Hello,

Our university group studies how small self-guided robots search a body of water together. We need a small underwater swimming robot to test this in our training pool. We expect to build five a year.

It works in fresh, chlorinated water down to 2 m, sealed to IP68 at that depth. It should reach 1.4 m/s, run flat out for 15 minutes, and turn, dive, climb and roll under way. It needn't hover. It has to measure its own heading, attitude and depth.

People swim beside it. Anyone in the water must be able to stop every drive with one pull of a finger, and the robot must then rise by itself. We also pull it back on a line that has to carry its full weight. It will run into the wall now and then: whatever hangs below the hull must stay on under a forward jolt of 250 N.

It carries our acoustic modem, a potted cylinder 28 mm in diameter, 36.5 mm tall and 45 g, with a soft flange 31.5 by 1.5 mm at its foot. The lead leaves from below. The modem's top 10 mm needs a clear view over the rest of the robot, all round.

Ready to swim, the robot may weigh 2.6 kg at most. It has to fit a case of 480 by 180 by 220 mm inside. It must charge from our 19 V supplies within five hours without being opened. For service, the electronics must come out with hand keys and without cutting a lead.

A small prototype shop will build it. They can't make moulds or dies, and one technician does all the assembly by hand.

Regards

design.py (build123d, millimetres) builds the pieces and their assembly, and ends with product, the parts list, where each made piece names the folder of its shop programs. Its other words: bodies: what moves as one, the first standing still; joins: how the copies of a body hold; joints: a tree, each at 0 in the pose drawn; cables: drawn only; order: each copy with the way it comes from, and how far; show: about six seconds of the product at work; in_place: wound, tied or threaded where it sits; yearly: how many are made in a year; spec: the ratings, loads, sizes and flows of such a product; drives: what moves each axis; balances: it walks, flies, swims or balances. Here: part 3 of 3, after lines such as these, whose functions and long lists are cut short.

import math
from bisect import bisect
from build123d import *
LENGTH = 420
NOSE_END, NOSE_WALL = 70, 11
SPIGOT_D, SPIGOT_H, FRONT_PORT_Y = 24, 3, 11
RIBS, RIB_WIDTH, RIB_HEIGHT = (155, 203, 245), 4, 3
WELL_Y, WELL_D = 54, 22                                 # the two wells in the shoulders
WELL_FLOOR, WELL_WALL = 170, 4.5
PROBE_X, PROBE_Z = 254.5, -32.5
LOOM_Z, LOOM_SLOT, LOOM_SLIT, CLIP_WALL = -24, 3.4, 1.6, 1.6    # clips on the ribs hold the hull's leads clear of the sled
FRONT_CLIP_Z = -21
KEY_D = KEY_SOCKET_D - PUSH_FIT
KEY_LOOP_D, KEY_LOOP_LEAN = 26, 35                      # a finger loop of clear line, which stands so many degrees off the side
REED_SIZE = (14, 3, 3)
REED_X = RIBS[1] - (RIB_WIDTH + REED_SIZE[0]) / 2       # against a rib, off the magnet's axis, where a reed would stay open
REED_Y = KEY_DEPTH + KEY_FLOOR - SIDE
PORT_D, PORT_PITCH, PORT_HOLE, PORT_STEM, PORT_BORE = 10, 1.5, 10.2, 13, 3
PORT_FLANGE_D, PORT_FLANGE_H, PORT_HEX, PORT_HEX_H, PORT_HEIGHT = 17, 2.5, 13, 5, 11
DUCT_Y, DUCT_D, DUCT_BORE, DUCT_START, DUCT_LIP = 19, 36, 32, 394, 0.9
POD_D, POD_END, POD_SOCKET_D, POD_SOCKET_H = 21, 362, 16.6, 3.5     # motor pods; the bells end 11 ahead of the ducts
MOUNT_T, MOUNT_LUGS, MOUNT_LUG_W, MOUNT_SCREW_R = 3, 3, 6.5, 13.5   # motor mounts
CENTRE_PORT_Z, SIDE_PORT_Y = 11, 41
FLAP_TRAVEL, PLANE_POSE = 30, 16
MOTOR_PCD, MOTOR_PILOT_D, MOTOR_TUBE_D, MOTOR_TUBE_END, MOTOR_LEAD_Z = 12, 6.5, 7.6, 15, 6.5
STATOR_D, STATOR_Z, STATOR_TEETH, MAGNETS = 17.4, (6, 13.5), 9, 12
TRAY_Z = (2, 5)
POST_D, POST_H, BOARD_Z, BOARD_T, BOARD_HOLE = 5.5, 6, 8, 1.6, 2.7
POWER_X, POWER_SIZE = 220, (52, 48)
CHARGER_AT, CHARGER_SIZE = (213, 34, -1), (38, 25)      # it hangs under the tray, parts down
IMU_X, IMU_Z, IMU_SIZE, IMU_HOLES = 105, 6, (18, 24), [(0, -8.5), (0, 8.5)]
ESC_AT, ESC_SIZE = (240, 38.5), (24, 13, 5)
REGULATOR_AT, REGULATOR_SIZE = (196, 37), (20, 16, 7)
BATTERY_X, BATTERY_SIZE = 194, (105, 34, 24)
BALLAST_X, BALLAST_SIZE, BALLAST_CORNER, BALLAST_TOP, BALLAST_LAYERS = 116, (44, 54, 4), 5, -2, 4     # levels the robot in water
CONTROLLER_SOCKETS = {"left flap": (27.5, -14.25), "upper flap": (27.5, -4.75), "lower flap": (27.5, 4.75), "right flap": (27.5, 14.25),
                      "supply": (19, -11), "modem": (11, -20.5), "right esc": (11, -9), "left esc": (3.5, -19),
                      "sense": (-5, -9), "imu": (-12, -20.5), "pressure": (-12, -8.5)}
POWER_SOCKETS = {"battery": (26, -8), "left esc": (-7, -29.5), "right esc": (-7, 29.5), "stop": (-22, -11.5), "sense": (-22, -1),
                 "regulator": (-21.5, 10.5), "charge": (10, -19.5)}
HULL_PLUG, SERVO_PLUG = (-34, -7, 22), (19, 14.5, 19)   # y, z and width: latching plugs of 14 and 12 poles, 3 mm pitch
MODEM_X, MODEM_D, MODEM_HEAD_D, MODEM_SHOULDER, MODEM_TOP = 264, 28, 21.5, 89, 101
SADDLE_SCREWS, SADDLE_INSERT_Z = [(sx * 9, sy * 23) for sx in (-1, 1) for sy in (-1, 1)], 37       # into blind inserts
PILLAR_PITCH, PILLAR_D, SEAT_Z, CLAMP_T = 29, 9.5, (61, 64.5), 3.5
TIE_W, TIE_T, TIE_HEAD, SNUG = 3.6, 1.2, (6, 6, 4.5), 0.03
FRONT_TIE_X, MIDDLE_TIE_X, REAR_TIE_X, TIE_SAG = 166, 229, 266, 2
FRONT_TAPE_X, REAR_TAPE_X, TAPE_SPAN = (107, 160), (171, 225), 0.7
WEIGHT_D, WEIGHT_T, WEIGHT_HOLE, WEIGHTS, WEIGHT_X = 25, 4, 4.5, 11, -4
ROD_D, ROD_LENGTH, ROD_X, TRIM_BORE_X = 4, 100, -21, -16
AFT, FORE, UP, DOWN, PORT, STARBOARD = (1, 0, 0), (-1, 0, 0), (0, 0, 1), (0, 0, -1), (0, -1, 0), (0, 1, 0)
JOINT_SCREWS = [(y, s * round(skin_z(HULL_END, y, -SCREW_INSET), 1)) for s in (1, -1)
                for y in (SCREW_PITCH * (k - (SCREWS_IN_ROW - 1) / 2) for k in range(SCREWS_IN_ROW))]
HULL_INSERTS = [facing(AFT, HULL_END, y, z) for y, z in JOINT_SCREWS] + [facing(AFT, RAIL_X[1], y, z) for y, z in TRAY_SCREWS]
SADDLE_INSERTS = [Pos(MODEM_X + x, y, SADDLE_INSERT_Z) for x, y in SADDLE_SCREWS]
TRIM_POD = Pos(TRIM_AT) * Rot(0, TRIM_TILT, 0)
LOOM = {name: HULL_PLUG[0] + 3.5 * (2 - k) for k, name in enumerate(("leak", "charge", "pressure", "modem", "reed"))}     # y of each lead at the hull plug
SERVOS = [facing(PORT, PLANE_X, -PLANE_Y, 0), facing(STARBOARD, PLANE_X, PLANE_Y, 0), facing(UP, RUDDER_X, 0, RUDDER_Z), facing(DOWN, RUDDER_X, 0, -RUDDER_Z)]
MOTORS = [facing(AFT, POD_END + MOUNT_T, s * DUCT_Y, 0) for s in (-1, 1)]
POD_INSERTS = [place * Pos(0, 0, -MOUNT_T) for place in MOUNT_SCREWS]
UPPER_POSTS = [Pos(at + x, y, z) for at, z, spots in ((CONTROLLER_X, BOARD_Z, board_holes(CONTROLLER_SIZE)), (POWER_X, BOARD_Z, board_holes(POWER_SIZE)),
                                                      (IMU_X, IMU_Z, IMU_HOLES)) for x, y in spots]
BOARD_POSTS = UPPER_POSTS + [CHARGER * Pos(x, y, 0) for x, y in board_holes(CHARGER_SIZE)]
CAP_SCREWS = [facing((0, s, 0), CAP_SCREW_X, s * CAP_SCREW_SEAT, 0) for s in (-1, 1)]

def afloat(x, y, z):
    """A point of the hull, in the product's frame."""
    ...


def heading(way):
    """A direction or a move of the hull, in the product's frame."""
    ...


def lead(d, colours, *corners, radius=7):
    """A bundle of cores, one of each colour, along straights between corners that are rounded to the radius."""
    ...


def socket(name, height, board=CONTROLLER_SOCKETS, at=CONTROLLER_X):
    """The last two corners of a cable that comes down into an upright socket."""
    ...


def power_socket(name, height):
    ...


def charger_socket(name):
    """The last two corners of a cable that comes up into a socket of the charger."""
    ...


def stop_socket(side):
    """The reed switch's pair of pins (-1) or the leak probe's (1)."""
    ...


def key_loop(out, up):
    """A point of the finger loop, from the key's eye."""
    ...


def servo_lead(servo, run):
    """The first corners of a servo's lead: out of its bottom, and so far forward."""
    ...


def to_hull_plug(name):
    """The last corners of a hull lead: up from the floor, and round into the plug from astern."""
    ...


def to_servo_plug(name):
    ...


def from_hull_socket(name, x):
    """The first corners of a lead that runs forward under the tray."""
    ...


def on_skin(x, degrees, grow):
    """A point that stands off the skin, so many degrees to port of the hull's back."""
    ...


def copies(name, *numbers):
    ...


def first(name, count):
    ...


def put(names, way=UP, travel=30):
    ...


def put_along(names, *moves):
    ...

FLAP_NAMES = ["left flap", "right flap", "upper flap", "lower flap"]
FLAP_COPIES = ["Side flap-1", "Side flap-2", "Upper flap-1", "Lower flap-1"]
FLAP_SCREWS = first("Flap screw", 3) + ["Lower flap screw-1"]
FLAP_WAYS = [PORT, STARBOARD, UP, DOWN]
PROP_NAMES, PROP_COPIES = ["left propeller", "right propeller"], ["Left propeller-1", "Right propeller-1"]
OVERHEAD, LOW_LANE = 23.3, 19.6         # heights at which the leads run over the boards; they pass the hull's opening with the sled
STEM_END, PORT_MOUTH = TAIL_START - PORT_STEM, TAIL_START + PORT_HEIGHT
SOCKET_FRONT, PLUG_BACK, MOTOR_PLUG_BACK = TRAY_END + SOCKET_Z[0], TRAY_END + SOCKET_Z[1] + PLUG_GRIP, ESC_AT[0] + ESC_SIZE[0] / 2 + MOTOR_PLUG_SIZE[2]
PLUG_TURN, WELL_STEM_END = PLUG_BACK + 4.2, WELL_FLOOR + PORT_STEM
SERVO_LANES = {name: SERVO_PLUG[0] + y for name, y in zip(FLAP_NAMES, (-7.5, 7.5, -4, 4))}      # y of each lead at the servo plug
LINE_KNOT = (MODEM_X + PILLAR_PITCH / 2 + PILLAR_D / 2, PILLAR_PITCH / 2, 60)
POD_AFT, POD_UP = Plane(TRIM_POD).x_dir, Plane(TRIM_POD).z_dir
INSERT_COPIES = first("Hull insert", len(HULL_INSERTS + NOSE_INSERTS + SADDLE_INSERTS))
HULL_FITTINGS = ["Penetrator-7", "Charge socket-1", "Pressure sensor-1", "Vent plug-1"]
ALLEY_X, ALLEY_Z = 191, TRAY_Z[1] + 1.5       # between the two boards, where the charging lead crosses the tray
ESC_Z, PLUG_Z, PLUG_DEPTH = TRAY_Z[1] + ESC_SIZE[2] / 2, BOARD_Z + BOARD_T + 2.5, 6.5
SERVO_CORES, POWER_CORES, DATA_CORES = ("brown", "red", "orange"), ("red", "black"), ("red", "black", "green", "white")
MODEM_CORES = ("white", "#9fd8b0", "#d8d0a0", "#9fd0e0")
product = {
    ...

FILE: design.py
    "joins": [
        *[[insert, "Hull-1", "press"] for insert in INSERT_COPIES + first("Trim insert", 2)],
        *[[insert, "Tray-1", "press"] for insert in first("Tray insert", 2)],
        *[[insert, "Modem mount-1", "press"] for insert in first("Mount insert", 4)],
        *[[insert, "Tail-1", "press"] for insert in first("Cover insert", 4) + first("Bulkhead insert", 4) + first("Pod insert", len(POD_INSERTS))],
        *[[insert, "Trim cap-1", "press"] for insert in first("Cap insert", 2)],
        *[[dowel, "Bulkhead-1", "press"] for dowel in first("Dowel", 2)],
        *[["Key ring-1", part, "press"] for part in ("Arming key-1", "Hull-1")],
        ["Charge cap-1", "Charge socket-1", "press"],
        *[[f"Motor plug-{k}", f"Speed controller-{k}", "press"] for k in (1, 2)],
        *[[f"{name} socket-1", part, "snap"] for name in ("Hull", "Servo") for part in ("Tray-1", f"{name} plug-1")],
        # Epoxy locks the threads of the hull's four fittings, and bonds reed switch, probe and magnet
        *[[part, "Hull-1", "glue"] for part in (*HULL_FITTINGS, "Reed switch-1", "Leak probe-1")],
        ["Arming magnet-1", "Arming key-1", "glue"],
        # The tapes stick by themselves, and what lies on the tray by peelable foam tape
        *[[part, "Hull-1", "glue"] for part in ("Joint tape-1", "Front tape-1", "Rear tape-1")],
        *[[part, "Tray-1", "glue"] for part in ("Speed controller-1", "Speed controller-2", "Regulator-1", "Desiccant-1")],
        *[[strap, part, "tie"] for strap in first("Battery strap", 2) for part in ("Tray-1", "Battery-1")],
        *[[tie, "Hull-1", "tie"] for tie in ("Front tie-1", "Middle tie-1", "Rear tie-1")],
        ["Rear tie-1", "Modem mount-1", "tie"],
        *[[tie, "Trim pod-1", "tie"] for tie in ("Front tie-1", "Middle tie-1")],
        *[["Stay-1", part, "tie"] for part in ("Front tie-1", "Modem mount-1")],
    ],
    # A propeller's plus is clockwise seen from astern: ahead for the right-hand one, astern for the left-hand one.
    "joints": [
        *[{"name": name, "type": "hinge", "on": "hull", "moves": name, "at": afloat(*place.position), "axis": heading(FORE)}
          for name, place in zip(PROP_NAMES, MOTORS)],
        *[{"name": name, "type": "hinge", "on": "hull", "moves": name, "at": afloat(*place.position), "axis": heading(axis), "range": [-FLAP_TRAVEL - pose, FLAP_TRAVEL - pose]}
          for name, place, axis, pose in zip(FLAP_NAMES, SERVOS, (PORT, PORT, UP, UP), (PLANE_POSE, PLANE_POSE, 0, 0))],
    ],
    # Propellers: direct drive, 9.5 mN m/A, 2.7 A rated and 3.2 A peak. At 8500 rpm each takes 0.020 N m and its flooded bell 0.004,
    #   and it gives 5 N at rest and 2.5 N at 1.4 m/s. Flaps: direct on the servo, 60 degrees in 0.12 s.
    "drives": [
        *[{"joint": name, "by": [f"Motor stator-{k}", f"Motor rotor-{k}"], "rated": 0.024, "peak": 0.03, "speed": 51000} for k, name in enumerate(PROP_NAMES, 1)],
        *[{"joint": name, "by": [f"Servo case-{k}", f"Servo output-{k}"], "rated": 0.1, "peak": 0.3, "speed": 500} for k, name in enumerate(FLAP_NAMES, 1)],
    ],
    # Rails
    #   11.1 V, 8.2 A peak: battery - XT30 - 10 A slow fuse in a holder - MOSFET switch - 5 milliohm shunt on the power board. The reed switch holds the
    #     MOSFET on with 12 mA, far more than pool water passes: pulling the arming key cuts both speed controllers and the regulator, and so all six
    #     drives. A wet leak probe cuts them as well, without the controller. The boards are lacquered, and the hull plug is packed with silicone grease.
    #   Charging, 19 V, 0.5 A: the capped socket in the starboard well - the charger board - a 3 A fuse on the power board - the pack's protection board.
    #     The charger gives 0.67 A up to 12.6 V, ends the charge when the current has fallen to a sixth, and stops if the pack's thermistor reads too cold or too hot.
    #     A diode and a bleeder hold the socket's pins at nought while no supply is on them.
    #   5 V, 3.3 A peak: regulator (5 A) - controller board: four servos (0.7 A each), modem, microcontroller.
    #   3.3 V, 0.1 A: the microcontroller module's regulator: memory card, inertial unit, pressure sensor.
    # Each propeller motor (3.2 A peak): its speed controller, fed by XT30, commanded by 1000 to 2000 us pulses; three-core lead, no encoder or brake.
    # Each servo: a pulse output of the controller board; three-core lead; its own potentiometer is the encoder.
    # Inertial unit and pressure sensor: I2C, four cores. Modem: UART, four cores. Leak probe, thermistor: two cores. Current and voltage sense: three cores.
    # Plugs on the boards, all JST: servos PH 3, throttles and thermistor PH 2, I2C PH 4, sense ZH 3, modem ZH 4, reed and probe ZH 5, 5 V XH 4, 19 V XH 3,
    #   and the pack's voltage XH 2. Like plugs have like pin-outs.
    # The hull's five leads lie in clips on its ribs and end in the hull plug; the stern's end in the servo plug and two motor plugs, with loops that let
    #   it stand 70 off the hull, and that go in ahead of the bulkhead's lip. So the sled is wired on the bench, and slides with nothing attached.
    # The wet leads are spliced to the penetrators' potted tails under glue-lined sleeves, and lie in loops in the tail's bay
    "cables": sum([
        # motors: from the plug through the dry loop, the penetrator and the wet loop
        *[lead(1.3, ("black", "yellow", "blue"), (MOTOR_PLUG_BACK, s * ESC_AT[1], ESC_Z), (MOTOR_PLUG_BACK + 5, s * ESC_AT[1], ESC_Z), *loop,
               (PORT_MOUTH + 5, s * DUCT_Y, 0), (307, s * DUCT_Y, -15), (307, s * 30, -14), (309, s * 30, 13), (312, s * DUCT_Y, 14), (312.5, s * DUCT_Y, 3),
               (350, s * DUCT_Y, MOTOR_LEAD_Z), (POD_END + MOUNT_T + STATOR_Z[0] - 1, s * DUCT_Y, MOTOR_LEAD_Z), radius=4.8)
          for s, loop in ((-1, [(269, -29, 12), (239, -29, 13), (239, -DUCT_Y, 15), (268, -DUCT_Y, 13), (268, -DUCT_Y, 0)]),
                          (1, [(269, 37, -13), (240, 36, -14), (240, 20.5, -7), (262, DUCT_Y, 0)]))],
        # servos: through the wet loop, the penetrator and the dry loop to the plug, and from its socket to the controller
        *[lead(1.1, SERVO_CORES, *servo_lead(servo, 12), (314, s * 37, 0), (314, s * 37, -12), (312, s * 49, -9), (309, s * 49.5, 9), (PORT_MOUTH + 4.4, s * SIDE_PORT_Y, 11),
               (PORT_MOUTH + 4.4, s * SIDE_PORT_Y, 0), (STEM_END - 4.4, s * SIDE_PORT_Y, 0), *loop, *to_servo_plug(name), radius=4)
          for s, name, servo, loop in zip((-1, 1), FLAP_NAMES, SERVOS, ([(273.6, -45, 12), (256, -43, 15.5), (256, -3, 20), (PLUG_TURN, -1, 20)],
                                                                        [(244, 42, -6), (244, 32, -6), (PLUG_TURN, 30, -6)]))],
        *[lead(1.1, SERVO_CORES, *servo_lead(servo, 15), (314, s * 12, s * 3), (313, s * 12, s * 17.5), (310, -s * 11, s * 18), (PORT_MOUTH + 4.4, -s * 11, s * 9),
               (PORT_MOUTH + 4.4, 0, s * CENTRE_PORT_Z), *loop, *[(x, SERVO_LANES[name], loop[-1][2]) for x in (loop[-1][0], PLUG_TURN)], *to_servo_plug(name), radius=4)
          for s, name, servo, loop in zip((1, -1), FLAP_NAMES[2:], SERVOS[2:], ([(260, 0, CENTRE_PORT_Z), (260, 5, -8)], [(253, 0, -CENTRE_PORT_Z)]))],
        *[lead(1.1, SERVO_CORES, (SOCKET_FRONT, y, SERVO_PLUG[1]), (SOCKET_FRONT - 4, y, SERVO_PLUG[1]), (215, CONTROLLER_SOCKETS[name][1], OVERHEAD), *socket(name, OVERHEAD), radius=4)
          for name, y in SERVO_LANES.items()],

        # modem: over the hull's back, under the tape, down the port side, into the well and along the clips
        lead(1, MODEM_CORES, (MODEM_X, 0, SEAT_Z[0]), (MODEM_X, 0, 52), (236, 0, 53), (204, 0, 60), (192, 0, 60.5), (182, 0, 56),
             on_skin(FRONT_TAPE_X[1] + 3, 0, 1.6), on_skin(135, 0, 1.5), on_skin(FRONT_TAPE_X[0] - 9, 0, 1.5), *[on_skin(97, a, 2.2) for a in (22, 42, 62)],
             on_skin(98, 92, 3.5), (122, -52, -5), (WELL_FLOOR - PORT_HEIGHT - 8, -WELL_Y, 0), (189, -WELL_Y, 0), (189, -51, -17), (191, LOOM["modem"], LOOM_Z),
             *to_hull_plug("modem"), radius=4),
        lead(1, MODEM_CORES, *from_hull_socket("modem", 190), (190, LOOM["modem"], 18), *socket("modem", 20.3), radius=3.8),
        # charging: across the floor to the clips, across the tray to the charger, and from there to the power board; the pack's thermistor
        lead(1.3, POWER_CORES, (WELL_STEM_END, WELL_Y, 0), (190, WELL_Y, 0), (190, 52, -17), (195, 30, -27), (195, 0, -30.5), (195, LOOM["charge"], LOOM_Z - 1.5),
             (RIBS[1], LOOM["charge"], LOOM_Z), *to_hull_plug("charge"), radius=4.2),
        lead(1.3, POWER_CORES, *from_hull_socket("charge", ALLEY_X), (ALLEY_X, LOOM["charge"], ALLEY_Z), (ALLEY_X, 24.5, ALLEY_Z), (ALLEY_X, 24.5, -15), *charger_socket("supply"), radius=4.6),
        lead(1.3, POWER_CORES, *charger_socket("pack")[::-1], (235.5, 28, -15), (235.5, 28, 14), (228, 12, 14), (228, -6, 14), (229, -11, 21.5), *power_socket("charge", 21.5), radius=4.6),
        lead(0.9, ("white", "white"), (CHARGER_AT[0], BATTERY_SIZE[1] / 2, charger_socket("thermistor")[0][2]), *charger_socket("thermistor"), radius=3.2),
        # reed switch, leak probe and pressure sensor
        lead(0.9, ("white", "black"), (REED_X + 2, REED_Y + REED_SIZE[2], 0), (REED_X + 2, -53, 0), (REED_X + 2, -53, -16), (REED_X + 2, LOOM["reed"], LOOM_Z),
             *to_hull_plug("reed"), radius=3.2),
        lead(0.9, ("white", "black"), *from_hull_socket("reed", 198), (198, LOOM["reed"], 17.5), *stop_socket(-1), radius=3.2),
        lead(0.9, ("yellow", "red"), (PROBE_X - 4, 0, PROBE_Z + 2.5), (PROBE_X - 4, 0, -26.5), (PROBE_X - 4, LOOM["leak"], LOOM_Z), *to_hull_plug("leak"), radius=3.2),
        lead(0.9, ("yellow", "red"), *from_hull_socket("leak", 202), (202, LOOM["leak"], 18), (202, -14, LOW_LANE), *stop_socket(1), radius=3.2),
        lead(0.9, DATA_CORES, (NOSE_END - SPIGOT_H + PORT_STEM, -FRONT_PORT_Y, 0), (85, -FRONT_PORT_Y, 0), (85, -FRONT_PORT_Y, -16), (96, -FRONT_PORT_Y, -22), (128, -22, -23),
             (RIBS[0] - 7, LOOM["pressure"], FRONT_CLIP_Z), (RIBS[0] + 7, LOOM["pressure"], FRONT_CLIP_Z), (RIBS[1] - 7, LOOM["pressure"], LOOM_Z), *to_hull_plug("pressure"), radius=3.4),
        lead(0.9, DATA_CORES, *from_hull_socket("pressure", 147.5), (147.5, LOOM["pressure"], 20), (147.5, -16, 21), *socket("pressure", 21), radius=3.4),
        # battery to power board, power board to speed controllers
        *[lead(2, [colour], (BATTERY_X + BATTERY_SIZE[0] / 2, y, -10), (POWER_X + 39, y, -10), (POWER_X + 39, y, PLUG_Z), (POWER_X + POWER_SOCKETS["battery"][0] - PLUG_DEPTH, y, PLUG_Z))
          for y, colour in zip((POWER_SOCKETS["battery"][1] + 2.5, POWER_SOCKETS["battery"][1] - 2.5), POWER_CORES)],
        *[lead(1.6, [colour], (POWER_X + x + k, y - s * PLUG_DEPTH, PLUG_Z), (POWER_X + x + k, s * (ESC_AT[1] - k), PLUG_Z - 1), (ESC_AT[0] - ESC_SIZE[0] / 2, s * (ESC_AT[1] - k), ESC_Z), radius=5.2)
          for s, (x, y) in ((-1, POWER_SOCKETS["left esc"]), (1, POWER_SOCKETS["right esc"])) for k, colour in zip((2.5 * s, -2.5 * s), POWER_CORES)],
        # throttle pulses
        *[lead(0.9, ("white", "black"), (ESC_AT[0] - 8, s * ESC_AT[1], TRAY_Z[1] + ESC_SIZE[2]), (ESC_AT[0] - 8, s * ESC_AT[1], 17), *lane, *socket(name, high), radius=3.2)
          for s, name, high, lane in ((-1, "left esc", 21.5, [(208, -21, 21.5), (176, -16, 21.5)]), (1, "right esc", LOW_LANE, [(206, 22, 16.8), (178, 21, 16.8), (169, 12, LOW_LANE)]))],
        # regulator in, and out on two cores a pole
        lead(1.3, POWER_CORES, (REGULATOR_AT[0] + 5, REGULATOR_AT[1], TRAY_Z[1] + REGULATOR_SIZE[2]), (REGULATOR_AT[0] + 5, REGULATOR_AT[1], 18.5), *power_socket("regulator", 21.3), radius=4.6),
        lead(1.2, POWER_CORES * 2, (REGULATOR_AT[0] - 6, REGULATOR_AT[1], TRAY_Z[1] + REGULATOR_SIZE[2]), (REGULATOR_AT[0] - 6, REGULATOR_AT[1], 18), (175, 20, 22), *socket("supply", 22), radius=4.5),
        # current and voltage sense, inertial unit
        lead(0.9, ("black", "yellow", "green"), *power_socket("sense", LOW_LANE)[::-1], (186, 0, LOW_LANE), (176, 0, 17.2), (165, 0, 17.2), (157, -5, LOW_LANE), *socket("sense", LOW_LANE), radius=3.3),
        lead(0.9, DATA_CORES, (IMU_X + 5.5, 0, IMU_Z + BOARD_T + 3), (IMU_X + 5.5, 0, 18), (122, -15, LOW_LANE), *socket("imu", LOW_LANE), radius=3.4),
        # the arming key's finger loop, of stiff clear nylon, and its tether to the front tie
        lead(0.8, ["clear"], key_loop(0, 0), *[key_loop(out * KEY_LOOP_D, up * KEY_LOOP_D / 2) for out, up in ((0, 1), (1, 1), (1, -1), (0, -1))], key_loop(0, -0.5), radius=9),
        lead(0.4, ["clear"], key_loop(0, KEY_D / 2 + 1), on_skin(186, 66, 1.5), on_skin(177, 60, 1), on_skin(FRONT_TIE_X, 66, TIE_T), radius=4),
        # The rescue line runs on to the pool's edge
        lead(0.5, ["white"], LINE_KNOT, (300, 16, 66), (350, 14, 53), (LENGTH, 12, 48), radius=50),
    ], []),
    "order": [
        # The land's inserts lie outside the seal; only melt that stands proud round them is pared off
        put(["Hull-1"]),
        put(INSERT_COPIES[:len(HULL_INSERTS)], AFT),
        put(INSERT_COPIES[len(HULL_INSERTS):-len(SADDLE_INSERTS)], FORE),
        put(INSERT_COPIES[-len(SADDLE_INSERTS):]),
        put(first("Trim insert", 2), -POD_UP),
        # The fittings are drawn tight with a 13 socket, the penetrator while it is empty; its lead is threaded and potted afterwards
        put(copies("Port seal", 7, 8, 9, 10), FORE, 110),
        put(HULL_FITTINGS, FORE, 120),
        put_along(["Reed switch-1"], (0, 35, 0), (120, 0, 0)),
        put_along(["Leak probe-1"], (0, 0, 20), (50, 0, 0)),
        {"group": "sled", "steps": [
            put(["Tray-1"]),
            put(first("Tray insert", 2), DOWN),
            *[put([plate], DOWN) for plate in first("Ballast plate", BALLAST_LAYERS)],
            put(first("Ballast screw", 2), DOWN),
            put(["Battery-1", "Desiccant-1", "Charger board-1"], DOWN, 40),
            put(first("Board screw", len(BOARD_POSTS))[len(UPPER_POSTS):], DOWN),
            {"put": first("Battery strap", 2), "in_place": "tied"},
            put(["Controller board-1", "Power board-1", "Inertial unit-1", "Regulator-1", *first("Speed controller", 2)]),
            put(first("Board screw", len(UPPER_POSTS))),
            put(["Hull socket-1", "Servo socket-1"], AFT)]},
        put(["@sled"], AFT, 210),
        put(first("Tray screw", 2), AFT, 40),
        put(["Hull plug-1"], AFT),
        {"group": "closure", "steps": [
            put(["Bulkhead-1"]),
            put(first("Dowel", 2), AFT),
            put(first("Port seal", 6), AFT),
            put(first("Penetrator", 6), AFT),
            put(first("Port nut", 6), FORE)]},
        *[{"group": f"{name} unit", "steps": [
            put([f"Motor mount-{k}"]),
            put([f"Motor base-{k}", f"Motor stator-{k}", f"Motor rotor-{k}", *copies("Motor bearing", 2 * k - 1, 2 * k)], AFT),
            put(copies("Motor screw", *range(4 * k - 3, 4 * k + 1)), FORE)]} for k, name in enumerate(PROP_NAMES, 1)],
        {"group": "stern", "steps": [
            put(["Tail-1"]),
            put(first("Bulkhead insert", 4), FORE),
            put(first("Pod insert", len(POD_INSERTS)), AFT, 70),
            put(copies("Cover insert", 1, 2), PORT),
            put(copies("Cover insert", 3, 4), STARBOARD),
            *[step for k, name in enumerate(PROP_NAMES, 1) for step in (
                put([f"@{name} unit"], AFT, 70),
                put(first("Mount screw", k * MOUNT_LUGS)[-MOUNT_LUGS:], AFT, 70),
                put([PROP_COPIES[k - 1]], AFT, 45),
                put([f"Propeller nut-{k}"], AFT))],
            *[step for k, way in enumerate(FLAP_WAYS, 1) for step in (
                put([f"Servo case-{k}", f"Servo output-{k}"], way, 45),
                put(copies("Servo screw", 2 * k - 1, 2 * k), way))],
            *[step for k, way in enumerate(FLAP_WAYS[:2], 1) for step in (
                put([f"Servo cover-{k}"], way),
                put(copies("Cover screw", 2 * k - 1, 2 * k), way))],
            # The wet leads are spliced while their loops are drawn out
            put(["@closure"], FORE),
            put(first("Bulkhead screw", 4), FORE),
            put(["Main seal-1"], FORE)]},
        put(["Servo plug-1", *first("Motor plug", 2)], AFT),
        put(["@stern"], AFT),
        put(first("Tail screw", len(JOINT_SCREWS)), AFT, 45),
        *[put([name], way) for k, way in enumerate(FLAP_WAYS) for name in (f"Servo horn-{k + 1}", FLAP_COPIES[k], FLAP_SCREWS[k])],
        put(["Nose-1"], FORE),
        put(first("Nose screw", 2), FORE, 60),
        put(["Rear tape-1"]),
        {"group": "top unit", "steps": [
            put(["Modem mount-1"]),
            put(first("Mount insert", 4)),
            put(["Modem-1"]),
            put(["Modem clamp-1"], UP, 45),
            put(first("Clamp screw", 4))]},
        put(["@top unit"]),
        put(first("Saddle screw", len(SADDLE_SCREWS))),
        put(["Front tape-1"]),
        {"put": ["Joint tape-1"], "in_place": "wound"},
        put(["Trim pod-1"], -POD_UP),
        put(first("Trim screw", 2), -POD_UP, 55),
        {"put": ["Front tie-1", "Middle tie-1", "Rear tie-1"], "in_place": "tied"},
        {"put": ["Stay-1"], "in_place": "tied"},
        {"group": "weights", "steps": [
            put(["Trim rod-1"]),
            put(["Trim nut-1"], -POD_AFT),
            *[put([disc], POD_AFT, ROD_LENGTH) for disc in first("Trim weight", WEIGHTS)],
            put(["Trim nut-2"], POD_AFT)]},
        {"group": "cap", "steps": [
            put(["Trim cap-1"]),
            *[put([f"Cap insert-{k}"], Plane(TRIM_POD * place).z_dir) for k, place in enumerate(CAP_SCREWS, 1)]]},
        put(["@weights"], POD_AFT, ROD_LENGTH + 10),
        put(["@cap"], POD_AFT),
        *[put([f"Cap screw-{k}"], Plane(TRIM_POD * place).z_dir, 10) for k, place in enumerate(CAP_SCREWS, 1)],
        put(["Charge cap-1"], FORE),
        {"group": "key", "steps": [
            put(["Arming key-1"]),
            put(["Arming magnet-1"], STARBOARD),
            put(["Key ring-1"], STARBOARD)]},
        put(["@key"], PORT),
    ],
    "show": [{"move": {"left propeller": -720 * k, "right propeller": 720 * k, "left flap": left - PLANE_POSE, "right flap": right - PLANE_POSE,
                       "upper flap": upper, "lower flap": lower}, "seconds": 1, "steady": True}
             for k, (left, right, upper, lower) in enumerate([(-30, -30, 30, 30), (30, 30, -30, -30), (-15, 15, 30, 30), (15, -15, -30, -30),
                                                              (25, -25, 25, -25), (PLANE_POSE, PLANE_POSE, 0, 0)], 1)],
    "spec": {"size": [None, LENGTH, None], "grams": 2300, "volts": 11.1, "ip": 68, "loads": [
        {"in": "Hull-1", "bar": 0.2},       # the water presses from outside, at 2 m
        *[{"joint": name, "newton_metres": 0.3} for name in FLAP_NAMES],
        *[{"joint": name, "newton_metres": 0.03} for name in PROP_NAMES],
        # thrust at rest, ahead and astern; drag at 1.4 m/s; the robot's weight on the rescue line; and the trim pod in a knock on the pool's wall
        *[{"on": copy, "newtons": 5, "way": heading(way)} for copy in PROP_COPIES for way in (FORE, AFT)],
        {"on": "Modem-1", "newtons": 2.5, "way": heading(AFT)},
        {"on": "Modem mount-1", "newtons": 23, "way": heading(AFT), "at": afloat(*LINE_KNOT)},
        {"on": "Trim pod-1", "newtons": 250, "way": heading(FORE), "at": afloat(*(TRIM_POD * Pos(TRIM_BORE_X, 0, 0)).position)}]},
}
